We build 9U air-cooled AI servers. We need the removable GPU tray that carries the eight GPUs, their fans and their network ports, and slides into the host.

1. Volume: 3,000 a year.
2. It carries eight bought 54 V, 1,100 W GPU modules: 92 x 146 mm, chip face 12 mm above the board, fixing holes on 76 x 124 mm. Add two 200 W link switch chips and eight 45 W network chips.
3. Eight OSFP ports at the air inlet end, for flat-top 16 W transceivers (40 N to plug in). This end takes 100 N pressed down on its front edge, and comes off without tools.
4. It enters port end first through a 450 mm wide opening; length at most 1,100 mm. Host rails carry 9 mm stud heads 113 mm above the tray floor. Two 7 mm guide pins enter the port end, 192 mm either side of centre and 106.5 mm up.
5. Host contacts resist with 600 N in total over the last 10 mm. At most 100 N per hand, no tools. The host has a ramped lug each side near the fan end.
6. One 54 V blind-mate inlet, 250 A.
7. Air only: inlet 35 °C, rise at most 20 °C ahead of the fans, GPU cases at most 85 °C.
8. One dead fan costs under a tenth of the fan capacity. Fans are changed while running, without tools; release under 30 N.
9. The host's air baffle hangs on pegs inside the tray, 260 mm up; nothing below it passes 255 mm.
10. Above the fan end the host frame lies 288 mm over the tray floor, and the tray must touch it electrically.
11. Mass at most 75 kg. Four hand holds, 250 N each, that stay within the opening when not in use.
12. The loaded GPU board lifts out in one piece by its own hand holds.

We have sheet-metal, machining and assembly shops, with outside suppliers for stamping, casting, moulding, extrusion, springs, wire, heat sinks, circuit boards, plating and painting.

**Design reasoning**

**Heat and width set the layout**

I start with the heat. GPUs give 8,800 W, switch chips 400 W, network chips 360 W and transceivers 128 W; with a small converter loss that is about 9,700 W. For a 20 °C rise ahead of the fans the flow must be 9,700 / (1,150 x 20) = 0.42 m³/s, or 420 l/s.

Eight modules in one row would need about 800 mm of width. Four rows of two would send the same air through four sinks in turn. Two rows of four fit: at 101 mm pitch the sinks span 401 mm between walls 427.6 mm apart. The price is that the row next to the fans breathes warmed air. Each column gets about 105 l/s, and the first GPU heats it by 1,100 / (1,150 x 0.105) = 9 °C.

Each GPU sink is a 5 mm copper base, a vapour chamber and 86 aluminium fins, 0.4 mm thick at 2.3 mm pitch. The stack is 196 mm tall, too far for heat to climb through thin fins alone, so twelve flattened heat pipes carry it up, about 92 W each. Shrouds and a cap close the sides and top, so air that enters the fins stays between them. Four sprung shoulder screws press each base on its module through a 0.2 mm film. At 8 W/mK over 56 x 64 mm the film costs about 8 °C. The caps end at 248 mm, under the baffle.

**Fifteen fans rather than six**

Six 120 mm fans would fill the same face, but one dead fan would take 17% of the capacity. Fifteen 80 mm fans in three rows of five lose 6.7%. The bought fan moves 80 l/s in free air, and I need 28 l/s from each.

Each fan sits in its own steel box that slides into a bay of shelves and dividers. A plug at the back enters a floating socket. A moulded latch drops a barb 1.2 mm into the shelf. Lifting its tab bends a 1.4 mm arm, which takes about 3 N, and the box pulls straight out by its handle.

**The boards and the port deck**

If one board carried everything out to the ports, it would be over 750 mm long, more than a common 457 x 610 mm production panel. I stop the baseboard at 410 x 534 mm and put the ports on a separate deck, as four small boards of two ports each. One damaged cage then scraps two ports, not eight. Twinax cables from the ports plug into the baseboard beside the network chips and carry the fast lanes.

The deck hangs by a cheek at each side. Open slots slide over two pegs on each wall, and a spring plunger locks each side. Pressing 100 N on the middle of the front edge puts 50 N on each cheek, 244 mm ahead of the nearer peg. The pegs are 26 mm apart along the tray, so the nearer one carries about 520 N if the plunger helps not at all. On a 7.1 mm peg in 1.2 mm sheet that is 61 MPa of bearing.

The baseboard lies on a 6 mm aluminium stiffener with film between, held by nine screws from below. Eight sink stacks at about 3 kg make 24 kg, and I allow 40 kg for the whole loaded board. Two aluminium posts screwed through it carry lift bars. Fixed bars high enough for fingers would foul the baffle, so the bars slide: parked, they end at 247 mm; raised 29 mm, they leave 18 mm above the caps.

**Getting 600 N home with two hands**

A straight push needs 300 N from each hand, three times the limit, so each side gets a lever. The finger loop is 156 mm from the pivot and swings 38°, about 103 mm of hand travel for 10 mm of tray. The mean ratio is 10, and I expect about 7.5 at the shut end, so 300 N asks for about 40 N before friction. Two studs on the lever straddle the host's lug. One moves 10 mm along the tray and pushes it out. The other drops 14 mm down the lug's ramp and draws the tray in. A sprung catch hooks over a keeper on the wall, and the lever's stop lies 1° past that point so that the catch always drops in.

**Ten millimetres beside each wall**

The walls stand 215 mm from centre and the opening ends at 225 mm. Rail studs, levers and hand holds must all live in that gap. An outer skin, spot-welded 3.8 mm off each wall, carries seven studs and leaves room for their riveted tails. A fixed grip would need some 25 mm, so the hand holds are wire bails that fold into 4.5 mm pockets.

I design the bails for 300 N. Their 5 mm S355 wire, taken as a simple beam over 88 mm, sees 300 x 88 / 8 = 3,300 Nmm, or 269 MPa against a yield of 355 MPa. Lugs on a cast plate stop each bail level, clear of the wall.

**Making it**

At 3,000 a year the pan, walls, skins, bridge and deck are 1.2 mm galvanised steel, turret-punched and bent. That asks for one thickness, one bend radius and shallow embosses. Fan boxes and guards run at 45,000 a year and earn progressive dies. Levers are laser-cut 3 mm stainless. Catches, fan handles and bail plates are zinc castings with one parting plane. Latches, caps and lift bars are moulded with draft. Fans, GPU modules, vapour chambers, connectors, plungers and clinched hardware are bought.

**Order of assembly**

Pan, sill, shelves, dividers and roof make the fan cage, and the fan boards go in while the sides are open. The walls follow, with skins and pegs already on them, then the bridge with its gaskets, the bails and the levers. The GPU board is built complete on the bench, lowered in and screwed from below. The deck slides onto its pegs, the cables are plugged, and the fan modules go in last.

**Check against the brief**

Three things named below are not in the model: the notches in the host's baffle, the tray's lift and a harness route clear of the right plunger.

- Volume: the processes suit 3,000 a year.
- Modules and chips: met; eight, two and eight, on the given fixing pattern.
- Ports: eight OSFP. Transceiver cooling and the 40 N plug force are to be tested. Under the 100 N load the pegs' bearing is low, 61 MPa as worked above against a sheet strength of at least 270 MPa; the bent cheeks and clinched pegs are to be proof-loaded. Removal without tools is met once the cables are unplugged, but the right plunger sits behind the power harness and is awkward to reach, so the harness needs a new route clear of it.
- Opening: met; 446.4 mm over the catch screws, bails folded. Length: met; 980 mm with the levers shut, about 1,030 mm with them open, within 1,100 mm.
- Rails: met; stud heads are 9 mm at 113 mm. Guide pins: met at nominal sizes. Plunger play lets the deck's front droop about 0.6 mm. Holes of 8 mm would leave 0.5 mm around each pin, so the pins might have to lift the deck as they enter. The holes are therefore 9 mm, which leaves (9 - 7) / 2 = 1 mm around each pin, though the pins then centre the port end less closely. Tolerances take from the 0.4 mm to spare, so entry is to be tested.
- Insertion under 100 N per hand: to be tested on the host's ramp.
- Inlet: 11,500 W with fans / 54 V = 213 A, within 250 A. Heating of the board's copper is to be tested.
- Air rise and GPU case temperature: to be tested; the row by the fans is the critical one.
- Dead fan: met at 6.7% of capacity; air leaking back through the stopped fan comes on top and is to be tested.
- Fan change: no tools, and about 3 N by calculation to lift the latch, against 30 N; met. The pull of the plug's contacts comes after that and is to be measured. Plugging the 54 V contacts live is to be tested.
- Baffle: missed at the bail pockets and the side springs' rivets. The heights are met: pegs at 260 mm, highest other part below at 248 mm. The bail pockets and their screws stand about 7 mm in from each wall at the baffle's height, and the rivets about 4 mm, so its edges must clear them. The pegs reach no further in than the screws, so a straight edge would foul: can the host's baffle be notched at the pockets and the rivets? The depth of the notches, and the air that they let past, have to be worked out from the baffle's drawing.
- Host frame: met at nominal sizes; metal ends at 287 mm and the gaskets reach 289 mm, so they are squeezed 1 mm. Bend tolerances take from that 1 mm, so contact along both strips is to be tested.
- Mass: met at 64 kg against 75 kg, though that is still 32 kg for each of two people. It needs a lift, not yet designed, that holds it under the floor and is open below the nine floor screws, so that nobody bears the weight and the screws can be reached without tipping it. The lift is an extra cost: will you take it on?
- Hand holds: the wire is met at 300 N; the thin wall round each pocket is to be proof-loaded.
- GPU board lifts out in one piece: met for room, but nine screws under the tray must come out first, the deck must come off, because its plungers overhang the board's edges, and the harness along the right wall must be unplugged and moved aside. Each lift bar then bears 40 x 9.81 / 2 = 196 N; the strength of bars, pins and posts isn't shown yet and needs a proof load.

design.py (build123d, millimetres) builds the pieces and their assembly, and ends with product, the parts list, where each made piece names the folder of its shop programs. Its other words: bodies: what moves as one, the first standing still; joins: how the copies of a body hold; joints: a tree, each at 0 in the pose drawn; after: joints that move first; holds_by: the pair that keeps a setting, or hand, or load; stops: copies that meet at the end of a range; springs: their two ends; cables: drawn only; order: each copy with the way it comes from, and how far; show: about six seconds of the product at work; comes_out: pulls right out; slack: loose by nature, but captive; part_of: the larger machine; limbs: a latch, tab or flap that bends as part of its piece; yearly: how many are made in a year; spec: the ratings, loads, sizes and flows of such a product; tools: tool points with their payload. Part 1 of 2:

FILE: design.py
"""GPU tray of a 9U air-cooled AI server. The origin is the middle of the lower edge of the fan end."""
from collections import namedtuple
from math import cos, radians, sin

from build123d import *


SIDES = (1, -1)
PX, NX, PY, NY, PZ, NZ = (1, 0, 0), (-1, 0, 0), (0, 1, 0), (0, -1, 0), (0, 0, 1), (0, 0, -1)

VOLTS, FAN_WATTS, OSFP_WATTS = 54, 120, 16

# Chassis
T = 1.2                                     # sheet, and its inside bend radius
HALF, LENGTH, HEIGHT = 215, 700, 287
INSIDE = HALF - T
FLAT = INSIDE - 2 * T - 0.6                 # half width of a flange that lies between the side flanges
CAGE = 119                                  # depth of the fan cage
SILL, ROW, BAY = 11.5, 84.5, 85.2
SHELVES = [SILL + ROW * k for k in range(3)]
ROOF = SILL + 3 * ROW
BAYS = [BAY * k for k in range(-2, 3)]
DIVIDERS = [x + BAY / 2 for x in BAYS[:-1]]
DIVIDER_TABS, SHELF_TAB, TAB = (-95, -25), -62, 12
TONGUE, SHELF_DROP = 31, 5.7                # seat of the fan board
SILL_RIVETS, SHELF_RIVETS, LIP_RIVETS = (-77, -43, -9), (-108, -94, -31, -17), (-197, -106, 106, 197)
ROOF_RIVETS, ROOF_RIVET_Z = (-92, -62, -32), 273
BEAM_RIVETS, BEAM_RIVET_Z = (-183, -92, 0, 92, 183), 276
TOP_RIVETS, TOP_RIVET_X = (-108, -68, -9), 208.5
PAN_RIVETS, PAN_RIVET_Z = (-680, -510, -340, -170), 9
BEADS, BEAD_DEPTH = (-85, -24), 2
SKIN_X, SKIN_Y, SKIN_Z = HALF + 5, (-628, -141), (16, 165)
STUDS, STUD_Z = (-616, -573, -533, -450, -366, -279, -202), 113
STUD_D, STUD_H, STUD_SHANK, STUD_TAIL = 9, 3, 5, 6.6    # 446 over the studs, for a host that passes a 450 rack opening
HANDLES, POCKET, BAIL_Z, HANDLE_T = (-532, -182), 4.5, 250, 4
HANDLE_SCREWS = [(s * x, z) for x, z in ((44, 12), (28, -13)) for s in SIDES]
BAIL_D, BAIL_W, BAIL_H, BAIL_R, BAIL_OFF, BAIL_SWING = 5, 88, 25, 7.5, 3, 92.5
PEG_PADS, PEG_Z, PEG_PITCH, PEG_PAD = (-660, -316), 260, 40, 2      # the pegs carry the host's air baffle
LEAF_Y, LEAF_Z, LEAF_T, LEAF_SPAN, LEAF_SEAT, LEAF_RIVET = -373, 250, 0.6, 79, 2.4, 5.5
STANDOFF_M3, STANDOFF_M4, CLINCH_M4 = 4.2, 7.1, 5.4     # holes for self-clinching parts

# Levers, as (y, z) on the wall
LEVER_T, LEVER_X, OPEN = 3, HALF + 0.4, 38
OVERTRAVEL = 1                                          # degrees past the catch, so that it always drops in
PIVOT, SLOT_R, PIN_ANGLE = Vector(-105, 128), 45, 24
GUIDE_PIN = PIVOT + Vector(SLOT_R, 0).rotate(Axis.Z, PIN_ANGLE)
DRIVE_PINS = [PIVOT + (4, -15), PIVOT + (-19, -10)]     # one pushes the tray out, one draws it home on a ramp of the host
LEVER_TOP, HEEL, EDGE_ANGLE = 195, Vector(-50, 133), 41.5
SHUT_STOP = PIVOT + (Vector(-73, LEVER_TOP + STANDOFF_M4 / 2) - PIVOT).rotate(Axis.Z, OVERTRAVEL)
OPEN_STOP = PIVOT + (HEEL - PIVOT + Vector(12, -STANDOFF_M4 / 2).rotate(Axis.Z, EDGE_ANGLE)).rotate(Axis.Z, -OPEN)
CATCH, CATCH_SWING, HOOK, HOOK_ANGLE = Vector(7, 249), 10, Vector(-12, 263), -36
CATCH_SPRING, CATCH_SPRING_L = Vector(24, 250), 12
KEEPER_RIVETS = [(y, z) for y in (-29, -20) for z in (248, 258)]

# Fan modules, about the middle of the grille
BOX_T, BOX_W, BOX_H = 0.8, 83.2, 82.6
FAN, FAN_HOLES, FAN_Y = 80, 71.5, BOX_T - CAGE          # standard 80 mm fan seat
FAN_FLANGE = 14
FAN_SCREWS = [(s * FAN_HOLES / 2, -FAN_HOLES / 2) for s in SIDES]
MODULES = [(x, 0, z + 0.2 + BOX_H / 2) for z in SHELVES for x in BAYS]
CELL, WEB = 9.2, 1
GRIP_X, GRIP_Z, GRIP_D, GRIP_OUT, GRIP_R = 17.5, (CELL + WEB) / 2, 6, 13, 5
BOX_SNAP, GUARD_END = -100, -1.4
BRACE_Z, BRACE_Y, BRACE_NOTCH = 0.2, (-13.5, -3.5), (-9, -6)
LATCH_W, LATCH_T, LATCH_ROOT, LATCH_RIVET, LATCH_PAD, BARB, LATCH_LIFT = 19, 1.4, -28, -32.5, 3.2, -9.5, 8
BOX_FLOOR = BOX_T - BOX_H / 2
PLUG_X, PLUG_Z, SOCKET_X, SOCKET_Y = 34.5, -24, 35, -130
FAN_BOARD_Y, FAN_BOARD_LIFT, PCB = -137, 2.8, 1.6
FAN_BOARD_SCREWS = [x + 16 for x in BAYS]
FAN_FEED_X = 160

# Baseboard and what stands on it
FOOT, STILT, STIFFENER_T, FILM_T, BOARD_T = 4.6, 14, 6, 0.2, 3
FEET = [(x, y) for x in (-190, 0, 190) for y in (-635, -380, -235)]
STIFFENER_Z = T + FOOT + STILT - STIFFENER_T
BOARD_Z = STIFFENER_Z + STIFFENER_T + FILM_T
BOARD_TOP = BOARD_Z + BOARD_T
BOARD_W, BOARD_Y = 410, (-692, -158)
BASE_T, CHAMBER_T, FIN_T, SPRING_L = 5, 3, 0.4, 8.6
PIPE_W, PIPE_T = 16.5, 4                                # heat pipes of 12, flattened
Sink = namedtuple("Sink", "places base fins pitch count risers screws chip_h pad watts")


def four(x, y):
    return [(a * x, b * y) for a in SIDES for b in SIDES]


GPU = Sink([(x, y) for y in (-504, -256) for x in (-151.5, -50.5, 50.5, 151.5)], (90, 140), (95, 148), 2.3, 86,
           [(x, y) for x in (-24, 24) for y in range(-50, 51, 20)], four(38, 62), 12, (56, 64, 0.2), 1100)
SWITCH = Sink([(-101, -380), (101, -380)], (150, 76), (198, 82), 7.6, 28,
              four(45, 12), four(42, 30), 4, (50, 50, 0.2), 200)
NIC = Sink([(-97.5, -603), (97.5, -603)], (166, 40), (168, 42), 2.3, 27,
           [(-42, 0), (42, 0)], four(42, 14), 3.2, (150, 20, 1), 45)    # a thick pad evens out four chips
NIC_CHIPS = [(x + dx, y) for x, y in NIC.places for dx in (-63, -21, 21, 63)]
CAP_W, CAP_L, CAP_H, GOLD_W, GOLD_L, GOLD_T = 98, 150, 9, 37.5, 137, 0.5
COVER_W, COVER_L, COVER_H, RIB_PITCH, RIBS, NIC_COVER_T = 404, 86, 7.3, 5.65, 70, 2
POSTS, POST_W, POST_D, POST_TOP, PORT_X = (-591, -170), 22, 14, 236, 7.7
STEM, STEM_L, STEM_HEAD, STEM_PIN_Z, LIFT = 8, 120, 9, 143, 29
BAR_W, BAR_D, BAR_H, BAR_SCREW = 165, 16, 11, 15
HOST_Y, HOST_PLUGS, CONVERTER = BOARD_Y[0] + 12, (-110, -65, 65, 110), (-170, -668)
POWER_PIN, POWER_PINS = 2, [[(s * x, y) for y in range(-8, 9, 4) for x in range(6, 31, 4)] for s in (-1, 1)]
LINK_PLUGS = [(x, -638) for x in (-160, -120, -80, -40, 40, 80, 120, 160)]
FAN_HEADERS = [(x, -660) for x in (156, 174, 192)]
PORT_HEADERS = [(x, -680) for x in (147, 162, 177, 192)]

# Port deck
FRONT, DECK_Z, DECK_REAR, CHEEK_X, ARM_X = -934, 84, -712, 204, INSIDE - 0.2
DECK_TOP, PLATFORM, PANEL_TOP = DECK_Z + T, 2.4, 120
DECK_PEGS, PLUNGER, PLUNGER_PULL = [(-690, 88), (-664, 122)], (-680, 148), 3.5
DECK_RIVETS = [(196, y) for y in (-874, -847, -822)] + [(204.5, y) for y in (-783, -760, -742)]
CARDS = [93.4 * k for k in (-1.5, -0.5, 0.5, 1.5)]
CARD_W, CARD_Y, CARD_Z, PORT_OFF = 88, (-920, -788), DECK_Z + 12, 22.75
CARD_TOP = CARD_Z + PCB
CARD_SCREWS = [(-39.5, -799.5), (39.5, -799.5), (0, -898.5)]
CARD_FEED, FEED_PEG = (1, CARD_Y[1]), 3
PORTS = [x + s * PORT_OFF for x in CARDS for s in (-1, 1)]
OSFP_W, OSFP_H, OSFP_L, SHELL = 22.88, 9.8, 76, 0.3     # OSFP port for flat-top modules with a riding sink
MOUTH, SHELL_TOP, RECEPTACLE_Y = FRONT - 1.5, CARD_TOP + OSFP_H + SHELL, -868
SHELL_PINS, PIN_HOLE, WINDOW_Y = (-912, -898, -884, -870), 1.1, -901
RIDER_W, RIDER_Y, RIDER_H, RIDER_PITCH, RIDER_FIN, RIDER_COUNT = 42.5, (-927, -845), 8, 1.2, 0.2, 36
CLIPS, CLIP_W, CLIP_T, CLIP_SEAT = (-910, -887), 5, 0.4, 3
PANEL_RIVETS, PANEL_RIVET_Z = [x + 8 * s for x in CARDS for s in SIDES], 90
EAR_RIVETS = [(-926.5, 96), (-926.5, 112)]
DOMES, DOME_Z, DOME_H = (-93.4, 93.4), 108.5, 2.4
WIDE_HOLDERS = [(x, -762) for x in (-143, -50, 50, 143)]
NARROW_HOLDERS = [(x, -728) for x in (-161, -107, 107, 161)]
HOLDER_Z, HOLDER_D, HOLDER_H, WIDE, NARROW = DECK_TOP + PLATFORM, 14, 17, 57, 38

# ---------------------------------------------------------------- sheet metal features

Form = namedtuple("Form", "tool rise along points")     # the points lie on the face that the form leaves
CSK = {"type": "countersink", "d": 4.1, "hole": 2.5}


def emboss(length, width, height, radius):
    return {"type": "emboss", "l": length, "w": width, "h": height, "r": radius}


def strip(points, t, r):
    """Section of a bent strip, from the corners of its middle line."""
    corners = [Vector(p) for p in points]
    normals = [Vector(a.Y - b.Y, b.X - a.X).normalized() for a, b in zip(corners, corners[1:])]
    turns = list(zip(normals[:1] + normals, normals + normals[-1:]))
    left, right = ([p + (a + b) * (s * t / 2 / (1 + a.dot(b))) for p, (a, b) in zip(corners, turns)] for s in SIDES)
    with BuildSketch() as section:
        Polygon(*right, *left[::-1], align=None)
        for s, side in zip(SIDES, (left, right)):
            for corner, (a, b) in zip(side[1:-1], turns[1:-1]):
                fillet(section.vertices().sort_by_distance(corner)[0], r if s * a.cross(b).Z > 0 else r + t)
    return section.sketch


def bent(plane, points, spans, t=T, r=None):
    """A bent strip drawn on a plane, over each (from, to) along the plane's normal."""
    section = strip(points, t, r or t)
    with BuildPart() as part:
        for start, end in spans:
            with BuildSketch(plane.offset(start)):
                add(section)
            extrude(amount=end - start)
    return part.part


def form_shapes(tool, t):
    """What a forming tool adds to a sheet that lies on z = 0, and what it takes away."""
    with BuildPart() as raised:
        with BuildPart(mode=Mode.PRIVATE) as hollow:
            if tool["type"] == "emboss":
                with BuildSketch(Plane.XY.offset(tool["h"])):
                    Circle(tool["d"] / 2) if "d" in tool else RectangleRounded(tool["l"], tool["w"], tool["r"])
                with BuildSketch():
                    grow = 2 * tool["h"]
                    if "d" in tool:
                        Circle((tool["d"] + grow) / 2)
                    else:
                        RectangleRounded(tool["l"] + grow, tool["w"] + grow, tool["r"] + tool["h"])
                loft(ruled=True)
            elif tool["type"] == "countersink":
                with Locations(Rot(180, 0, 0)):
                    CounterSinkHole(tool["hole"] / 2, tool["d"] / 2, t, 90, mode=Mode.ADD)
            else:
                Box(tool["w"], tool["l"], t, align=BASED)
        if tool["type"] == "emboss":
            add(hollow.part.moved(Pos(0, 0, t)))
            add(hollow.part, mode=Mode.SUBTRACT)
        elif tool["type"] == "lance":
            with Locations((0, -tool["l"] / 2, 0)):
                Box(tool["w"], t, tool["l"] + t / 2, align=BASED)
    return raised.part, hollow.part


def formed(sheet, forms, t=T):
    """The sheet with its embosses, countersinks and lances."""
    shapes = [(form_shapes(f.tool, t), Plane(p, f.along, f.rise).location) for f in forms for p in f.points]
    with BuildPart() as part:
        add(sheet)
        add([hollow.moved(place) for (_, hollow), place in shapes], mode=Mode.SUBTRACT)
        if raised := [solid.moved(place) for (solid, _), place in shapes if solid]:
            add(raised)
    return part.part


BASED = (Align.CENTER, Align.CENTER, Align.MIN)
ALONG_Y = Plane((0, 0, 0), PX, NY)      # sketch (x, z); offsets run toward the ports


def between(*ends):
    """Middle and length of a span."""
    return sum(ends) / 2, abs(ends[1] - ends[0])


# ---------------------------------------------------------------- chassis

PAN_FORMS = [Form({"type": "emboss", "d": 14, "h": FOOT}, PZ, PX, [(x, y, 0) for x, y in FEET]),
             *[Form(CSK, (s, 0, 0), PY, [(s * (INSIDE - T), y, PAN_RIVET_Z) for y in PAN_RIVETS]) for s in SIDES],
             Form(CSK, PY, PX, [(x, -2 * T, SILL - SHELF_DROP) for x in LIP_RIVETS])]


def make_pan():
    edge, m = INSIDE - T / 2, T / 2
    with BuildPart() as pan:
        add(bent(ALONG_Y, [(-edge, 16), (-edge, m), (edge, m), (edge, 16)], [(155, LENGTH - 4)]))
        add(bent(Plane.YZ, [(m - LENGTH, 12), (m - LENGTH, m), (-T - m, m), (-T - m, SILL - 2 * T)], [(-FLAT, FLAT)]))
        add(formed(pan.part, PAN_FORMS), mode=Mode.REPLACE)
        with Locations(*FEET):
            Hole(2.25)
    return pan.part


def on_wall(points, x=HALF):
    return [(x, *tuple(p)[:2]) for p in points]


WALL_RIVETS = ([(y, PAN_RIVET_Z) for y in PAN_RIVETS] + [(y, SILL - SHELF_DROP) for y in SILL_RIVETS]
               + [(y, z - SHELF_DROP) for z in SHELVES[1:] for y in SHELF_RIVETS] + [(y, ROOF_RIVET_Z) for y in ROOF_RIVETS])
HANDLE_NUTS = [(y + dy, BAIL_Z + dz) for y in HANDLES for dy, dz in HANDLE_SCREWS]
PEGS = [(y + s * PEG_PITCH / 2, PEG_Z) for y in PEG_PADS for s in SIDES]
LEAF_RIVETS = [(LEAF_Y, LEAF_Z + s * LEAF_RIVET) for s in SIDES]
WALL_FORMS = [Form(CSK, NX, PY, on_wall(WALL_RIVETS)),
              Form(CSK, PZ, PY, [(TOP_RIVET_X, y, HEIGHT - 2 * T) for y in TOP_RIVETS]),
              Form(emboss(112, 50, POCKET, 5), NX, PY, on_wall((y, BAIL_Z - 5) for y in HANDLES)),
              # the finger recess stands apart from the handle's pocket
              Form(emboss(40, 16, POCKET, 4), NX, PY, on_wall((y, 199) for y in HANDLES)),
              Form(emboss(44, 16, POCKET, 4), NX, PZ, on_wall([(-640, 211), (-320, 207)])),
              Form(emboss(58, 14, PEG_PAD, 6.5), NX, PY, on_wall((y, PEG_Z) for y in PEG_PADS)),
              Form({"type": "emboss", "d": 9, "h": PEG_PAD}, NX, PY, on_wall((y + 49, PEG_Z + 3) for y in PEG_PADS)),
              Form(emboss(24, 24, LEAF_SEAT, 3), NX, PY, on_wall([(LEAF_Y, LEAF_Z), (LEAF_Y - LEAF_SPAN, LEAF_Z)])),
              Form(emboss(486, 16, POCKET, 4), NX, PY, on_wall([(-402, 152)])),
              Form(emboss(62, 40, T, 3), NX, PY, on_wall([(-72, 229)])),
              Form(emboss(74, 9, T, 3), NX, PY, on_wall([(-48, 70), (-48, 29)]))]


def make_right_wall():
    top = HEIGHT - T - T / 2
    with BuildPart() as wall:
        with BuildSketch(Plane.YZ.offset(INSIDE)) as outline:
            Polygon((-LENGTH, 0), (0, 0), (0, HEIGHT - 5), (1 - CAGE, HEIGHT - 5), (1 - CAGE, HEIGHT), (-300, HEIGHT),
                    (-308, HEIGHT - 4), (-LENGTH, HEIGHT - 4), align=None)
            fillet(outline.vertices().group_by(Axis.X)[0], 6)
            with Locations(*[(SHELF_TAB, z - T / 2) for z in SHELVES]):
                Rectangle(TAB + 0.4, T + 0.3, mode=Mode.SUBTRACT)
        extrude(amount=T)
        add(bent(ALONG_Y, [(HALF - T / 2, HEIGHT - 8), (HALF - T / 2, top), (HALF - 13, top)], [(4, CAGE - 5)]))
        add(formed(wall.part, WALL_FORMS), mode=Mode.REPLACE)
        for d, points in ((STANDOFF_M4, [PIVOT, SHUT_STOP, OPEN_STOP, *DECK_PEGS, *PEGS]), (STANDOFF_M3, [GUIDE_PIN, PLUNGER]),
                          (CLINCH_M4, HANDLE_NUTS), (2.6, KEEPER_RIVETS + LEAF_RIVETS)):
            with Locations(Plane.YZ.offset(HALF)), Locations(*points):
                Hole(d / 2, 8)
    return wall.part


def make_left_wall():
    return make_right_wall().mirror(Plane.YZ)


SKIN_FORMS = [Form(emboss(82, 22, SKIN_X - T - HALF, 5), NX, PZ, on_wall(((y, 86) for y in (-492, -323, -174)), SKIN_X)),
              Form(emboss(44, 22, SKIN_X - T - HALF, 5), NX, PZ, on_wall([(-596, 67)], SKIN_X))]


def make_right_skin():
    x, (front, rear), (low, top) = SKIN_X - T / 2, SKIN_Y, SKIN_Z
    with BuildPart() as skin:
        add(bent(ALONG_Y, [(x, low), (x, top - T / 2), (HALF, top - T / 2)], [(3 - rear, -front)]))
        add(bent(Plane.XY, [(x, rear - 10), (x, rear - T / 2), (HALF, rear - T / 2)], [(top - 35, top - 3)]))
        with Locations(Plane.YZ.offset(SKIN_X)), Locations(*[(y, STUD_Z) for y in STUDS]):
            Hole(STUD_SHANK / 2, 2 * T)
    return formed(skin.part, SKIN_FORMS)


def make_left_skin():
    return make_right_skin().mirror(Plane.YZ)


def flange_rivets(ys, z):
    return [Form(CSK, (s, 0, 0), PY, [(s * (INSIDE - T), y, z) for y in ys]) for s in SIDES]


FAN_STOPS = Form({"type": "lance", "w": 8, "l": 4, "rise": 90}, PZ, NX, [(x - 10, -CAGE - T / 2 - 2, -T) for x in BAYS])
SHELF_FORMS = [*flange_rivets(SHELF_RIVETS, -SHELF_DROP), FAN_STOPS]
SILL_FORMS = [*flange_rivets(SILL_RIVETS, -SHELF_DROP), Form(CSK, NY, PX, [(x, 0, -SHELF_DROP) for x in LIP_RIVETS]), FAN_STOPS]


def shelf_plate(rear):
    """What the sill and the shelves share; the top face is z = 0."""
    edge, m = INSIDE - T / 2, -T / 2
    with BuildPart() as plate:
        with BuildSketch():
            with Locations((0, rear)):
                Rectangle(2 * FLAT, CAGE + TONGUE + rear, align=(Align.CENTER, Align.MAX))
            with Locations((0, SHELF_TAB)):
                Rectangle(2 * HALF, TAB)
        extrude(amount=-T)
        add(bent(ALONG_Y, [(-edge, T - SILL), (-edge, m), (edge, m), (edge, T - SILL)],
                 [(4, -SHELF_TAB - 9), (9 - SHELF_TAB, CAGE - 2)]))
        with BuildSketch():
            with Locations(*[(x, BARB + 0.6) for x in BAYS]):       # latch seats
                Rectangle(LATCH_W + 2, 7.5, align=(Align.CENTER, Align.MAX))
            with Locations(*[(x, FAN_BOARD_Y) for x in FAN_BOARD_SCREWS]):
                Circle(STANDOFF_M3 / 2)
        extrude(amount=-T, mode=Mode.SUBTRACT)
    return plate.part


def tab_slots():
    with BuildSketch() as slots:
        with Locations(*[(x, y) for x in DIVIDERS for y in DIVIDER_TABS]):
            Rectangle(T + 0.3, TAB + 0.3)
    return slots.sketch


def make_shelf():
    with BuildPart() as shelf:
        add(shelf_plate(0))
        with BuildSketch():
            with Locations(*[(x, -CAGE / 2) for x in DIVIDERS]):
                Rectangle(T + 0.3, CAGE, align=(Align.CENTER, Align.MAX))
        extrude(amount=-T, mode=Mode.SUBTRACT)
    return formed(shelf.part, SHELF_FORMS)


def make_sill():
    with BuildPart() as sill:
        add(shelf_plate(-3))
        add(bent(Plane.YZ, [(-6, -T / 2), (-T / 2, -T / 2), (-T / 2, 0.5 - SILL)], [(-FLAT, FLAT)]))
        extrude(tab_slots(), amount=-T, mode=Mode.SUBTRACT)
    return formed(sill.part, SILL_FORMS)


def make_divider():
    with BuildPart() as divider:
        with BuildSketch(Plane.YZ):
            with Locations((0, SILL)):
                Rectangle(CAGE, ROOF - T - SILL, align=(Align.MAX, Align.MIN))
            with Locations(*[(y, SILL - T) for y in DIVIDER_TABS]):
                Rectangle(TAB, ROOF - SILL + T, align=(Align.CENTER, Align.MIN))
            with Locations(*[(0, z - T / 2) for z in SHELVES[1:]]):
                Rectangle(CAGE + 0.2, T + 0.2, mode=Mode.SUBTRACT)
        extrude(amount=T / 2, both=True)
    return divider.part


ROOF_FORMS = flange_rivets(ROOF_RIVETS, ROOF_RIVET_Z) + [
    Form(CSK, way, PX, [(x, y, BEAM_RIVET_Z) for x in BEAM_RIVETS]) for way, y in ((PY, -2 * T), (NY, 2 * T - CAGE))]


def make_roof():
    edge, m, top, near, far = INSIDE - T / 2, ROOF - T / 2, HEIGHT - 5.5, -1.5 * T, 1.5 * T - CAGE
    with BuildPart() as roof:
        add(bent(ALONG_Y, [(-edge, top), (-edge, m), (edge, m), (edge, top)], [(5, CAGE - 5)]))
        add(bent(Plane.YZ, [(far, top), (far, m), (near, m), (near, top)], [(-FLAT, FLAT)]))
        extrude(tab_slots(), amount=ROOF, mode=Mode.SUBTRACT)
    return formed(roof.part, ROOF_FORMS)


BRIDGE_FORMS = [Form(CSK, NZ, PX, [(s * TOP_RIVET_X, y, HEIGHT) for s in SIDES for y in TOP_RIVETS]),
                *[Form(CSK, way, PX, [(x, y, BEAM_RIVET_Z) for x in BEAM_RIVETS]) for way, y in ((NY, 0), (PY, -CAGE))],
                Form(emboss(396, 14, BEAD_DEPTH, 3), NZ, PX, [(0, y, HEIGHT) for y in BEADS])]

def make_bridge():
    m, near, far = HEIGHT - T / 2, -T / 2, T / 2 - CAGE
    with BuildPart() as bridge:
        add(bent(Plane.YZ, [(far, ROOF), (far, m), (near, m), (near, ROOF)], [(0.3 - INSIDE, INSIDE - 0.3)]))
        with Locations(ALONG_Y), Locations(*[(s * TOP_RIVET_X, BEAM_RIVET_Z) for s in SIDES]):
            Hole(2)
    return formed(bridge.part, BRIDGE_FORMS)


GASKET, GASKET_L = [(-5, 0), (5, 0), (5, 2), (3, 4), (-3, 4), (-5, 2)], 388

def make_gasket():
    with BuildPart() as gasket:
        with BuildSketch(Plane.YZ):
            Polygon(*GASKET, align=None)
        extrude(amount=GASKET_L / 2, both=True)
    return gasket.part


STUD_HEAD = [(STUD_D / 2, 0), (STUD_D / 2, STUD_H - 0.5), (STUD_D / 2 - 0.5, STUD_H), (2, STUD_H), (1.8, STUD_H - 1.5), (0, STUD_H - 1.5)]


def make_rail_stud():
    """Its tail is riveted over behind the skin."""
    r, tail = STUD_SHANK / 2, STUD_TAIL / 2
    return turned((0, -2 * T), (tail - 0.4, -2 * T), (tail, 0.4 - 2 * T), (tail, -T), (r, -T), (r, 0), *STUD_HEAD)


def make_drive_stud():
    """Its tail is riveted flush into the lever."""
    r, tail = STUD_SHANK / 2, STUD_TAIL / 2
    return turned((0, -LEVER_T), (tail, -LEVER_T), (r, tail - r - LEVER_T), (r, 0), *STUD_HEAD)


GROOVE, HOOD_H, LUG_H, LUG_T = BAIL_D + 0.4, 8.2, 11, 5


def bail_groove():
    with BuildPart() as groove:
        with BuildSketch(Plane.YZ):
            SlotCenterToCenter(2 * BAIL_OFF, GROOVE, rotation=90)
        extrude(amount=BAIL_W / 2 - BAIL_R, both=True)
    return groove.part


def make_handle_plate():
    """Lies on z = 0; the bail's axis is x. Two lugs stop the bail level, clear of the fingers."""
    hood, low = BAIL_W - 2 * BAIL_R - 1, (Align.CENTER, Align.MIN)
    with BuildPart() as plate:
        with BuildSketch():
            Rectangle(hood, 38)
            with Locations((0, GROOVE / 2)):
                Rectangle(102, 19 - GROOVE / 2, align=low)
        extrude(amount=HANDLE_T, taper=1)
        with BuildSketch(), Locations((0, -GROOVE)):
            Rectangle(hood, 1.5 * GROOVE + LUG_T, align=low)
        extrude(amount=HOOD_H, taper=1)
        fillet(plate.faces().sort_by(Axis.Z)[-1].edges().filter_by(Axis.X), 3.5)
        with BuildSketch(), Locations(*[(s * (BAIL_W / 2 - 2), GROOVE / 2) for s in SIDES]):    # lugs
            Rectangle(14, LUG_T, align=low)
        extrude(amount=LUG_H, taper=1)
        add(bail_groove(), mode=Mode.SUBTRACT)
        with BuildSketch(), Locations(*HANDLE_SCREWS):
            Circle(2.25)
        extrude(amount=HANDLE_T, taper=-1, mode=Mode.SUBTRACT)
    return plate.part


def make_bail():
    w = BAIL_W / 2
    with BuildPart() as bail:
        with BuildLine() as path:
            FilletPolyline((0.5, 0), (w, 0), (w, -BAIL_H), (-w, -BAIL_H), (-w, 0), (-0.5, 0), radius=BAIL_R)
        with BuildSketch(Plane.YZ.offset(0.5)):
            Circle(BAIL_D / 2)
        sweep(path=path.line)
    return bail.part


LEAF_FORMS = [Form({"type": "emboss", "d": 9, "h": 1.5}, PZ, PX, [(-LEAF_SPAN / 2 - 6, 0, 5)])]


def make_side_spring():
    """Lies on z = 0 and points along -x; its button is a detent in the host's wall."""
    m, top = LEAF_T / 2, 5 + LEAF_T / 2
    with BuildPart() as leaf:
        add(bent(ALONG_Y, [(8, m), (-10, m), (-15, top), (15 - LEAF_SPAN, top), (10 - LEAF_SPAN, m), (-4 - LEAF_SPAN, m)],
                 [(-10, 10)], LEAF_T))
        with Locations(*[(0, s * LEAF_RIVET) for s in SIDES]):
            Hole(1.3)
    return formed(leaf.part, LEAF_FORMS, LEAF_T)


# ---------------------------------------------------------------- levers; drawn in the wall's (y, z) and lying on z = 0

def hook(*points):
    """Places in the frame of the catch's hook, whose first axis is the way that the lever opens."""
    return [HOOK + Vector(p).rotate(Axis.Z, HOOK_ANGLE) for p in points]


def make_lever():
    y, z = tuple(CATCH_SPRING)[:2]
    with BuildPart() as lever:
        with BuildSketch() as outline:
            Polygon((-131, 112), (-100, 104), HEEL, HEEL + Vector(116, 0).rotate(Axis.Z, EDGE_ANGLE), (37, 243), (30, z),
                    (17, z), (12, 255), (-3, 255), (-3, 219), (-17, LEVER_TOP), (-98, LEVER_TOP), (-104, 156), (-131, 128), align=None)
            fillet(outline.vertices().filter_by(lambda v: v.Y < z - 1), 4)
            with Locations((y, z)):                     # tongue in the catch's spring
                Rectangle(2.4, 10)
            with Locations((17.5, 224)):                # finger loop
                RectangleRounded(21, 33, 4, mode=Mode.SUBTRACT)
            with BuildLine(mode=Mode.PRIVATE) as arc:
                CenterArc(PIVOT, SLOT_R, PIN_ANGLE - 10, OPEN + 22)
            SlotArc(arc.edge(), STANDOFF_M3 + 0.4, mode=Mode.SUBTRACT)
        extrude(amount=LEVER_T)
        for d, point in ((STANDOFF_M4 + 0.2, PIVOT), (3, CATCH)):
            with Locations(point):
                Hole(d / 2)
        with Locations(*DRIVE_PINS), Locations((0, 0, LEVER_T), Rot(180, 0, 0)):    # sunk on both faces, to serve either wall
            CounterSinkHole(STUD_SHANK / 2, STUD_TAIL / 2, LEVER_T, 90)
    return lever.part


def make_keeper():
    with BuildPart() as keeper:
        with BuildSketch() as outline:
            Polygon((-34, 242), (-14, 242), *hook((4.5, -2.5), (0.8, 1.2), (0, 1.2), (0, -2), (-6, -2)), (-34, 265), align=None)
            fillet(outline.vertices().group_by(Axis.X)[0], 2)
            with Locations(*KEEPER_RIVETS):
                Circle(1.3, mode=Mode.SUBTRACT)
        extrude(amount=LEVER_T)
    return keeper.part


CATCH_T = 3


def make_right_catch():
    """The rocker lies over the lever, below z = 0; the cheek beside it carries the pivot."""
    y, seat = CATCH_SPRING.X, CATCH_SPRING.Y + CATCH_SPRING_L
    back = [(31, seat), (31, 267), (28, 268), (18, 265.5), (9, 265), (0, 266), *hook((-4, 5.5), (-5.5, 2.6))]
    with BuildPart() as catch:
        with BuildSketch():
            Polygon(*back, *hook((-1, -1.2), (-0.03, -1.2), (-0.03, 1.8), (6, 1.8)), (-2.5, 255), (1, 255), (4, 259), (16, seat),
                    (y - 1.2, seat), (y - 1.2, 258.15), (y + 1.2, 258.15), (y + 1.2, seat), align=None)
        extrude(amount=-CATCH_T)
        with BuildSketch():
            Polygon(*back, *hook((6, 1.8)), (2, 245), (8, 243), (14, 246), (19, seat), align=None)
            with Locations(CATCH):
                Circle(2.1, mode=Mode.SUBTRACT)
        extrude(amount=CATCH_T)
    return catch.part


def make_left_catch():
    return make_right_catch().mirror(Plane.XY)


# ---------------------------------------------------------------- fan modules

THIN_CSK = {**CSK, "d": 3.6}
BOX_FORMS = [Form(THIN_CSK, PZ, PX, [(0, LATCH_RIVET, -BOX_H / 2)])]


def honeycomb():
    pitch = CELL + WEB
    cells = [(i * pitch * cos(radians(30)), GRIP_Z + pitch * (j + i % 2 / 2)) for i in range(-4, 5) for j in range(-5, 4)]
    with BuildSketch() as vents:
        with Locations(*[p for p in cells if abs(abs(p[0]) - GRIP_X) + abs(p[1] - GRIP_Z) > 1]):
            RegularPolygon(CELL / 2, 6, major_radius=False)
        Rectangle(77, 2 * (GRIP_Z + 3 * pitch), mode=Mode.INTERSECT)
        with Locations((0, -GRIP_Z - 2 * pitch - CELL / 2 + 2)):
            Rectangle(3 * pitch, 20, align=(Align.CENTER, Align.MAX), mode=Mode.SUBTRACT)
    return [cell for cell in vents.faces() if cell.area > 15]


def make_fan_box():
    z, m = BOX_H / 2 - BOX_T / 2, -BOX_T / 2
    with BuildPart() as box:
        add(bent(Plane.YZ, [(-CAGE, -z), (m, -z), (m, z), (-CAGE, z)], [(-BOX_W / 2, BOX_W / 2)], BOX_T))
        with BuildSketch(ALONG_Y):
            add(honeycomb())
            with Locations(*[(s * GRIP_X, GRIP_Z) for s in SIDES]):
                Circle(1.7)
            with Locations((0, BOX_FLOOR + 7.6)):       # the latch's tab passes here, and stops at the upper edge
                Rectangle(LATCH_W + 1, 6.8)
        extrude(amount=BOX_T, mode=Mode.SUBTRACT)
        with BuildSketch():
            with Locations(*[(s * BOX_W / 2, BOX_SNAP) for s in SIDES]):
                Rectangle(2 * BOX_T + 0.4, 8.6)
        extrude(amount=BOX_H, both=True, mode=Mode.SUBTRACT)
        with BuildSketch():
            with Locations((0, BARB - 2.5)):
                Rectangle(LATCH_W + 1, 8)
        extrude(amount=-BOX_H, mode=Mode.SUBTRACT)
        with BuildSketch():
            with Locations((0, LATCH_RIVET)):           # way for the riveting tool
                Circle(4)
        extrude(amount=BOX_H, mode=Mode.SUBTRACT)
    return formed(box.part, BOX_FORMS, BOX_T)


def make_fan_guard():
    x, m, z = BOX_W / 2 - BOX_T / 2, BOX_T / 2 - CAGE, -BOX_FLOOR - 0.1
    with BuildPart() as guard:
        add(bent(Plane.XY, [(-x, GUARD_END), (-x, m), (x, m), (x, GUARD_END)], [(-z, z)], BOX_T))
        with BuildSketch(*[Plane.YZ.offset(s * x - BOX_T / 2) for s in SIDES]):     # barbs
            with Locations((BOX_SNAP, 0)):
                Polygon((-4, -z - 0.8), (1, -z - 0.8), (4, -z), (4, z), (1, z + 0.8), (-4, z + 0.8), align=None)
        extrude(amount=BOX_T)
        with BuildSketch(Plane.YZ):                                                 # seats of the brace
            for y, length in (between(BRACE_Y[0], BRACE_NOTCH[0]), between(BRACE_NOTCH[1], 0)):
                with Locations((y, BRACE_Z)):
                    Rectangle(length + 0.4, T + 0.6)
        extrude(amount=BOX_W, both=True, mode=Mode.SUBTRACT)
        with BuildSketch(ALONG_Y.offset(CAGE)):
            Circle(41)
            Rectangle(76, 76, mode=Mode.INTERSECT)
            for r in (34, 23):
                Circle(r + 0.7, mode=Mode.SUBTRACT)
                Circle(r - 0.7)
            with PolarLocations(28, 8, 22.5):
                Rectangle(32, 1.4, mode=Mode.SUBTRACT)
            Circle(12.7, mode=Mode.SUBTRACT)
            Circle(11.3)
            with Locations((PLUG_X, PLUG_Z)):
                Rectangle(7, 11)
            with Locations(*FAN_SCREWS):
                Circle(2.5)
        extrude(amount=-BOX_T, mode=Mode.SUBTRACT)
    return guard.part


def make_handle_brace():
    """Stands on edge behind the grille and leads the hand's force into the sides of the guard."""
    (rear, front), (barb, finger), end, y = BRACE_Y, BRACE_NOTCH, BOX_W / 2, -BOX_T - T / 2
    x = end - BOX_T - 0.1
    with BuildPart() as brace:
        with BuildSketch(Plane.XY.offset(BRACE_Z)):
            Polygon((0, rear), (x, rear), (end, barb - 1.5), (end, barb), (x, barb), (x, finger), (end, finger), (end, front), (0, front), align=None)
            mirror(about=Plane.YZ)
        extrude(amount=T / 2, both=True)
        add(bent(Plane.YZ, [(finger, BRACE_Z), (y, BRACE_Z), (y, GRIP_Z + 4)], [(s * GRIP_X - 4.5, s * GRIP_X + 4.5) for s in SIDES]))
        with Locations(ALONG_Y), Locations(*[(s * GRIP_X, GRIP_Z) for s in SIDES]):
            Hole(1.7)
    return brace.part


def fan_handle_blank():
    with BuildPart() as handle:
        with BuildLine() as path:
            FilletPolyline((-GRIP_X, 0), (-GRIP_X, GRIP_OUT), (GRIP_X, GRIP_OUT), (GRIP_X, 0), radius=GRIP_R)
        with BuildSketch(Plane.XZ), Locations((-GRIP_X, 0)):
            Circle(GRIP_D / 2)
        sweep(path=path.line)
    return handle.part


def make_fan_handle():
    with BuildPart() as handle:
        add(fan_handle_blank())
        with Locations(Plane.XZ), Locations(*[(s * GRIP_X, 0) for s in SIDES]):
            Hole(1.5, 6)
    return handle.part


LATCH_UNDER = [(-37, 0), (LATCH_ROOT, 0), (LATCH_ROOT + 1, 0.4), (BARB - 5.5, 0.4), (BARB - 1, -2.2), (BARB, -2.2), (BARB, 0.4),
               (-6, 0.4), (-2.5, 4.6), (8, 4.6), (11, 3), (16, 3)]


def make_fan_latch():
    """Stands on the floor of the box, z = 0."""
    with BuildPart() as latch:
        with BuildSketch(Plane.YZ):
            Polygon(*LATCH_UNDER, (16, 7.1), (-3.5, 7.1), (-7.8, 0.4 + LATCH_T), (LATCH_ROOT + 1, 0.4 + LATCH_T),
                    (LATCH_ROOT, LATCH_PAD), (-37, LATCH_PAD), align=None)
        extrude(amount=LATCH_W / 2, both=True)
        with BuildSketch(Plane.XY.offset(-2.2)), Locations((0, -10.5)):
            Rectangle(LATCH_W, 53)
        extrude(amount=10, taper=1, mode=Mode.INTERSECT)
        with BuildSketch(Plane.XY.offset(7.1)), Locations((0, 9)), GridLocations(2, 0, 8, 1):       # grip ribs
            Rectangle(1, 12)
        extrude(amount=-0.3, mode=Mode.SUBTRACT)
        with Locations((0, LATCH_RIVET)):
            Hole(1.3)
    return latch.part


def make_fan():
    """Frame, motor and plug; the inlet face is z = 0 and the air runs along -z."""
    with BuildPart() as fan:
        with BuildSketch(Plane.XY, Plane.XY.offset(FAN_FLANGE - FAN)):
            RectangleRounded(FAN, FAN, 4)
            with GridLocations(FAN_HOLES, FAN_HOLES, 2, 2):
                Circle(2, mode=Mode.SUBTRACT)
        extrude(amount=-FAN_FLANGE)
        with Locations((0, 0, -FAN)):
            Cylinder(39.5, FAN, align=BASED)
            Hole(38)
            Cylinder(17, 48, align=BASED)
            with PolarLocations(27, 5):
                Box(23, 2, 30, align=BASED)
        with Locations((0, 0, -32)):
            Hole(2.05, 10)
        with Locations((SOCKET_X, PLUG_Z, 0)):
            Box(5, 10, 13, align=BASED)
        chamfer(fan.faces().sort_by(Axis.Z)[-1].edges(), 1)
    return fan.part


def make_fan_rotor():  # one of the fan's two counter-turning rotors
    with BuildPart() as rotor:
        with PolarLocations(26, 7), Locations(Location((0, 0, -17), (48, 0, 0))):
            Box(21, 26, 1.2)
        with Locations((0, 0, -31.5)):
            Cylinder(37, 28, align=BASED, mode=Mode.INTERSECT)
            Cylinder(18, 28, align=BASED)
            Cylinder(2, 18)
    return rotor.part


def make_fan_socket():
    """Stands on the fan board, z = 0; its funnel opens toward +y."""
    z = 0.2 + BOX_H / 2 + PLUG_Z - FAN_BOARD_LIFT - PCB
    with BuildPart() as socket:
        Box(10, 11, z + 7.5, align=BASED)
        with BuildSketch(Plane.XZ.offset(-5.5)), Locations((0, z)):
            Rectangle(5.3, 10.3)
        extrude(amount=8, mode=Mode.SUBTRACT)
        chamfer(socket.faces().sort_by(Axis.Y)[-1].inner_wires()[0].edges(), 1.5)
    return socket.part


def make_fan_board():
    with BuildPart() as board:
        with BuildSketch():
            RectangleRounded(424, 26, 2)
            with Locations(*[(x, 0) for x in FAN_BOARD_SCREWS]):
                Circle(1.6, mode=Mode.SUBTRACT)
        extrude(amount=PCB)
    return board.part


# ---------------------------------------------------------------- baseboard and heat sinks

def spread(sink, points):
    return [(x + dx, y + dy) for x, y in sink.places for dx, dy in points]


def seat(sink):
    return BOARD_TOP + sink.chip_h + sink.pad[2]


def fins_z(sink):
    return seat(sink) + BASE_T + CHAMBER_T


def stack_h(sink):
    return (sink.count - 1) * sink.pitch + FIN_T


def top_z(sink):
    return fins_z(sink) + stack_h(sink)


SPRUNG = [p for sink in (GPU, SWITCH, NIC) for p in spread(sink, sink.screws)]
POST_SCREWS = [(s * PORT_X, y) for y in POSTS for s in SIDES]


RELIEFS = [(0, 76), (174, 90)]      # under the connectors' leads


def board_layer(t, reliefs=(), more=()):
    y, length = between(*BOARD_Y)
    with BuildPart() as layer:
        with BuildSketch():
            with Locations((0, y)):
                RectangleRounded(BOARD_W, length, 4)
            for x, width in reliefs:
                with Locations((x, BOARD_Y[0])):
                    RectangleRounded(width, 80, 4, mode=Mode.SUBTRACT)
        extrude(amount=t)
        for d, points in ((5.5, SPRUNG), (4.5, POST_SCREWS), *more):
            with Locations(*points):
                Hole(d / 2)
    return layer.part


def make_stiffener():
    return board_layer(STIFFENER_T, RELIEFS, [(STANDOFF_M4, FEET)])


def make_film():
    return board_layer(FILM_T, RELIEFS)


def make_baseboard():
    return board_layer(BOARD_T, more=[(POWER_PIN, [(x, HOST_Y + y) for pole in POWER_PINS for x, y in pole])])


GPU_SOCKETS = (-45, 45)


def make_gpu_module():
    with BuildPart() as module:
        with Locations(*[(0, y) for y in GPU_SOCKETS]):
            Box(64, 20, 5, align=BASED)
        with Locations(*GPU.screws):
            Cylinder(4.5, 5, align=BASED)
        with Locations((0, 0, 5)):
            Box(92, 146, 2.5, align=BASED)
            Box(60, 68, GPU.chip_h - 5, align=BASED)
            with GridLocations(0, 100, 1, 2):
                Box(60, 20, 6, align=BASED)
        with Locations(*GPU.screws):
            Hole(2.75)
    return module.part


def block(*size):
    with BuildPart() as part:
        Box(*size, align=BASED)
    return part.part


def make_pad(sink):
    return block(*sink.pad)


def make_sink_base(sink):
    with BuildPart() as base:
        Box(*sink.base, BASE_T, align=BASED)
        with Locations(*sink.screws):
            Hole(2)
    return base.part


def make_chamber(sink):
    """Vapour chamber with upright heat pipes."""
    with BuildPart() as chamber:
        Box(*sink.base, CHAMBER_T, align=BASED)
        with BuildSketch(), Locations(*sink.risers):
            SlotOverall(PIPE_W, PIPE_T - 0.06, rotation=90)
        extrude(amount=CHAMBER_T + stack_h(sink))
    return chamber.part


def fin_plate(sink):
    """Outline of a fin, slotted from its rear edge for each row of pipes, and the edges that carry a flange."""
    (x, y), end = (size / 2 for size in sink.fins), min(p[1] for p in sink.risers) - PIPE_W / 2 - 1
    slots = [(row + a * PIPE_T / 2, b) for row in sorted({p[0] for p in sink.risers}, reverse=True) for a, b in ((1, y), (1, end), (-1, end), (-1, y))]
    corners = [(x, -y), (x, y), *slots, (-x, y), (-x, -y)]
    return corners, list(zip(corners[::2], corners[1::2]))


def make_fins(sink):
    """Zipper fins: their flanges close the sides and lie on the pipes."""
    corners, flanges = fin_plate(sink)
    with BuildPart() as fins:
        with BuildSketch():
            Polygon(*corners, align=None)
        extrude(amount=stack_h(sink))
        with BuildSketch() as gap:
            Polygon(*corners, align=None)
            for (x, start), (_, end) in flanges:
                y, length = between(start, end)
                with Locations((x, y)):
                    Rectangle(2 * FIN_T, length, mode=Mode.SUBTRACT)
        air = extrude(amount=sink.pitch - FIN_T, mode=Mode.PRIVATE)
        with Locations(*[(0, 0, FIN_T + k * sink.pitch) for k in range(sink.count - 1)]):
            add(air, mode=Mode.SUBTRACT)
    return fins.part


SHROUD_T = 1.5


def make_shroud():
    return block(stack_h(GPU), CAP_L, SHROUD_T)


def make_cap():
    wall, slot_w = 2, 13.5
    with BuildPart() as cap:
        with BuildSketch():
            RectangleRounded(CAP_W, CAP_L, 3)
        extrude(amount=CAP_H, taper=1)
        chamfer(cap.faces().sort_by(Axis.Z)[-1].edges(), 0.8)
        with BuildSketch():
            RectangleRounded(CAP_W - 2 * wall, CAP_L - 2 * wall, 1)
            with GridLocations(GOLD_W + slot_w + 0.5, 0, 2, 1):
                Rectangle(slot_w + 3, GOLD_L + 3, mode=Mode.SUBTRACT)
        extrude(amount=CAP_H - wall - 0.3, taper=1, mode=Mode.SUBTRACT)
        with BuildSketch(Plane.XY.offset(CAP_H)), GridLocations(GOLD_W + slot_w + 0.5, 0, 2, 1):
            Rectangle(slot_w, GOLD_L)
        extrude(amount=-CAP_H, taper=1, mode=Mode.SUBTRACT)
        with Locations((0, 0, CAP_H - GOLD_T)):
            Box(GOLD_W + 2, GOLD_L + 0.4, GOLD_T, align=BASED, mode=Mode.SUBTRACT)
    return cap.part


def make_gold_plate():
    with BuildPart() as plate:
        with BuildSketch():
            RectangleRounded(GOLD_W, GOLD_L, 0.5)
        extrude(amount=GOLD_T)
    return plate.part


def make_ribbed_cover():
    with BuildPart() as cover:
        with BuildSketch():
            RectangleRounded(COVER_W, COVER_L, 3)
        extrude(amount=COVER_H, taper=1)
        with BuildSketch(Plane.XY.offset(COVER_H)), GridLocations(RIB_PITCH, 0, RIBS + 1, 1):
            Rectangle(RIB_PITCH - 1.5, COVER_L - 4)
        extrude(amount=2.3 - COVER_H, taper=1, mode=Mode.SUBTRACT)
    return cover.part


def make_network_cover():
    with BuildPart() as cover:
        with BuildSketch():
            RectangleRounded(NIC.fins[0] + 2, NIC.fins[1] + 2, 1)
        extrude(amount=NIC_COVER_T)
        with GridLocations(67, 0, 3, 1):
            Hole(2.5)
    return cover.part


POST_L, POST_SLOT = POST_TOP - BOARD_TOP, STEM_PIN_Z + LIFT / 2 - BOARD_TOP
POST_HOLES = [z - BOARD_TOP for z in (130, 181, 219)]


def make_post():
    """Extrusion with two screw ports; the stem's pin runs in the slot."""
    with BuildPart() as post:
        with BuildSketch():
            Rectangle(POST_W, POST_D)
            Rectangle(STEM + 0.4, STEM + 0.4, mode=Mode.SUBTRACT)
            with GridLocations(2 * PORT_X, 0, 2, 1):
                Circle(1.65, mode=Mode.SUBTRACT)
        extrude(amount=POST_L)
        with GridLocations(2 * PORT_X, 0, 2, 1):
            Cylinder(2, 12, align=BASED, mode=Mode.SUBTRACT)
        with BuildSketch(Plane.XZ):
            with Locations((0, POST_SLOT)):
                SlotCenterToCenter(LIFT - 0.3, 3.3, rotation=90)
            with Locations(*[(0, z) for z in POST_HOLES]):
                Circle(1.25)
        extrude(amount=POST_D, mode=Mode.SUBTRACT)
    return post.part

def make_stem():
    """The underside of its head is z = 0."""
    with BuildPart() as stem:
        with BuildSketch(Plane.XZ):
            Rectangle(STEM, STEM_L, align=(Align.CENTER, Align.MAX))
            Rectangle(2 * BAR_SCREW + 10, STEM_HEAD - 3, align=(Align.CENTER, Align.MIN))
            with Locations((0, STEM_PIN_Z - POST_TOP)):
                Circle(1.5, mode=Mode.SUBTRACT)
        extrude(amount=STEM / 2, both=True)
        with GridLocations(2 * BAR_SCREW, 0, 2, 1):
            Hole(1.5)
    return stem.part


def make_lift_bar():
    """Hollow from below; it lies on the stem's head at z = 0."""
    low = STEM_HEAD - 3
    with BuildPart() as bar:
        with BuildSketch(Plane.XY.offset(-low + 1)):
            RectangleRounded(BAR_W, BAR_D, 2)
        extrude(amount=BAR_H - 1, taper=1)
        with BuildSketch(Plane.XY.offset(-low + 1)):
            Rectangle(BAR_W - 5, BAR_D - 5)
        extrude(amount=low - 1, taper=1, mode=Mode.SUBTRACT)
        with BuildSketch():
            with GridLocations(2 * 52, 0, 2, 1):
                Rectangle(55.8, BAR_D - 5.2)
        extrude(amount=2.5, taper=1, mode=Mode.SUBTRACT)
        with BuildSketch(Plane.XY.offset(BAR_H - low)):
            SlotCenterToCenter(2 * BAR_SCREW + 4, 8)
        extrude(amount=-2.5, taper=1, mode=Mode.SUBTRACT)
        with GridLocations(2 * BAR_SCREW, 0, 2, 1):
            Hole(1.7)
    return bar.part

def make_host_plug(width):
    with BuildPart() as plug:
        Box(width, 28, 16, align=BASED)
        with Locations((0, -14, 8)):
            Box(width - 5, 20, 10, mode=Mode.SUBTRACT)
        chamfer(plug.faces().sort_by(Axis.Y)[0].inner_wires()[0].edges(), 1.5)
    return plug.part


BRICK, BRICK_FIN, BRICK_PITCH, BRICK_FINS, BRICK_FIN_H = (58, 37, 12), 0.6, 2.5, 23, 15


def make_converter_sink():
    with BuildPart() as sink:
        Box(*BRICK[:2], 3, align=BASED)
        with Locations((-BRICK[0] / 2 + BRICK_FIN / 2, 0, 3)), Locations(*[(k * BRICK_PITCH, 0) for k in range(BRICK_FINS)]):
            Box(BRICK_FIN, BRICK[1], BRICK_FIN_H, align=BASED)
    return sink.part


# ---------------------------------------------------------------- port deck

DECK_FORMS = [Form(CSK, PZ, PX, [(s * x, y, DECK_Z) for s in SIDES for x, y in DECK_RIVETS]),
              Form(CSK, NY, PX, [(x, FRONT + 2 * T, PANEL_RIVET_Z) for x in PANEL_RIVETS]),
              Form(emboss(366, 52, PLATFORM, 4), PZ, PX, [(0, -745, DECK_Z)])]
CARD_POSTS = [(x + dx, y) for x in CARDS for dx, y in CARD_SCREWS]


def make_deck():
    y, m = FRONT + 1.5 * T, DECK_Z + T / 2
    with BuildPart() as deck:
        with BuildSketch(Plane.XY.offset(DECK_Z)):
            Polygon((0, FRONT + 5), (202, FRONT + 5), (202, -808), (210.5, -799.5), (210.5, -734), (196, -734), (196, DECK_REAR), (0, DECK_REAR), align=None)
            mirror(about=Plane.YZ)
            with Locations(*CARD_POSTS):
                Circle(STANDOFF_M3 / 2, mode=Mode.SUBTRACT)
        extrude(amount=T, dir=PZ)
        add(bent(Plane.YZ, [(y, DECK_Z + 10), (y, m), (y + 10, m)], [(-186, 186)]))
    return formed(deck.part, DECK_FORMS)


CHEEK_FORMS = [Form(CSK, NZ, PY, [(x, y, DECK_TOP + T) for x, y in DECK_RIVETS]),
               Form(CSK, PX, PY, on_wall(EAR_RIVETS, CHEEK_X - T)),
               Form(emboss(94, 46, 1, 4), NX, PY, [(CHEEK_X, -870, 130)]),
               Form(emboss(76, 46, 1, 4), NX, PY, [(ARM_X, -756, 126)])]


def make_right_cheek():
    x, arm, m, low = CHEEK_X - T / 2, ARM_X - T / 2, DECK_TOP + T / 2, DECK_TOP + 3.5
    with BuildPart() as cheek:
        add(bent(Plane.XY, [(x, FRONT + 2.8), (x, -813), (arm, -813 + arm - x), (arm, -650)], [(70, 170)]))
        with BuildSketch(Plane.YZ) as outline:
            Polygon((FRONT, low), (-730, low), (-730, 76), (-682, 76), (-682, 102), (-656, 110), (-656, 134), (-672, 158), (-799, 158),
                    (-799, 154), (-817, 154), (-817, 163), (FRONT, 163), align=None)
            fillet(outline.vertices().filter_by(lambda v: v.Y > 155 and v.X > FRONT), 3)
            for y, z in DECK_PEGS:                      # the deck hangs on two pegs of the wall
                with Locations((y - STANDOFF_M4 / 2 + 15, z)):
                    SlotOverall(30, STANDOFF_M4 + 0.3, mode=Mode.SUBTRACT)
            with Locations(PLUNGER):
                Circle(3.2, mode=Mode.SUBTRACT)
        extrude(amount=HALF, mode=Mode.INTERSECT)
        add(bent(ALONG_Y, [(x, low + 4), (x, m), (189, m)], [(817, -FRONT - 6)]))
        add(bent(ALONG_Y, [(arm, low + 4), (arm, m), (197, m)], [(735, 799)]))
    return formed(cheek.part, CHEEK_FORMS)


def make_left_cheek():
    return make_right_cheek().mirror(Plane.YZ)


PANEL_FORMS = [Form(CSK, PY, PX, [(x, FRONT, PANEL_RIVET_Z) for x in PANEL_RIVETS]),
               *[Form(CSK, (-s, 0, 0), PY, on_wall(EAR_RIVETS, s * (CHEEK_X + T))) for s in SIDES],
               Form(emboss(66, 1.4, 0.6, 0.5), NY, PX, [(x, FRONT + T, 94.6) for x in (0, *DOMES)]),
               # the bead is straight and breaks at the rivets
               Form(emboss(28, 1.4, 0.6, 0.5), NY, PX, [(s * 168, FRONT + T, 94.6) for s in SIDES]),
               Form({"type": "emboss", "d": 11, "h": DOME_H}, NY, PX, [(x, FRONT + T, DOME_Z) for x in DOMES]),
               Form({"type": "lance", "w": 4.5, "l": 8, "rise": 90}, NY, PX, [(x, FRONT + T, 91.5) for x in CARDS])]


def make_front_panel():
    x, m = CHEEK_X + T / 2, FRONT + T / 2
    with BuildPart() as panel:
        add(bent(Plane.XY, [(-x, FRONT + 13), (-x, m), (x, m), (x, FRONT + 13)], [(DECK_Z, PANEL_TOP)]))
        add(formed(panel.part, PANEL_FORMS), mode=Mode.REPLACE)
        with BuildSketch(ALONG_Y.offset(-FRONT - T)):
            with Locations(*[(x, CARD_TOP + OSFP_H / 2) for x in PORTS]):
                Rectangle(OSFP_W + 2 * SHELL + 0.8, OSFP_H + 2 * SHELL + 0.8)
                with Locations((-7, 12)):
                    SlotOverall(9, 3.6)
                with Locations((5.5, 12)):
                    SlotOverall(12, 3.6)
            with Locations(*[(x + 4.6 * s, 107.5) for x in (0, *CARDS) for s in SIDES], *[(s * 180.5, 107.5) for s in SIDES]):
                RectangleRounded(7.4, 8.5, 1)
            with Locations(*[(x, PANEL_TOP) for x in (0, CARDS[0], CARDS[-1])]):
                Polygon((-6, 0), (-3, -3), (3, -3), (6, 0), align=None)
            with Locations(*[(s * 192, 106.5) for s in SIDES]):     # the host's 7 mm guide pins enter here
                Circle(4.5)
            with Locations(*[(s * 194, DECK_Z) for s in SIDES]):
                Rectangle(11, 3)
            with Locations(*[(x, DOME_Z) for x in DOMES]):
                Circle(STANDOFF_M3 / 2)
        extrude(amount=T + DOME_H, mode=Mode.SUBTRACT)
    return panel.part


def make_port_board():
    y, length = between(*CARD_Y)
    with BuildPart() as board:
        with BuildSketch():
            with Locations((0, y)):
                RectangleRounded(CARD_W, length, 2)
            with Locations(*[(0, y) for y in CLIPS]):
                RectangleRounded(2 * PORT_OFF - RIDER_W, CLIP_W + 2, 1, mode=Mode.SUBTRACT)
            with Locations(*CARD_SCREWS):
                Circle(1.6, mode=Mode.SUBTRACT)
            with Locations(*PIN_HOLES):
                Circle(PIN_HOLE / 2, mode=Mode.SUBTRACT)
            with Locations((CARD_FEED[0], CARD_FEED[1] - 4.7)):
                Circle(FEED_PEG / 2, mode=Mode.SUBTRACT)
        extrude(amount=PCB)
    return board.part


PIN_HOLES = [(a * PORT_OFF + b * (OSFP_W + SHELL) / 2, y) for a in SIDES for b in SIDES for y in SHELL_PINS]
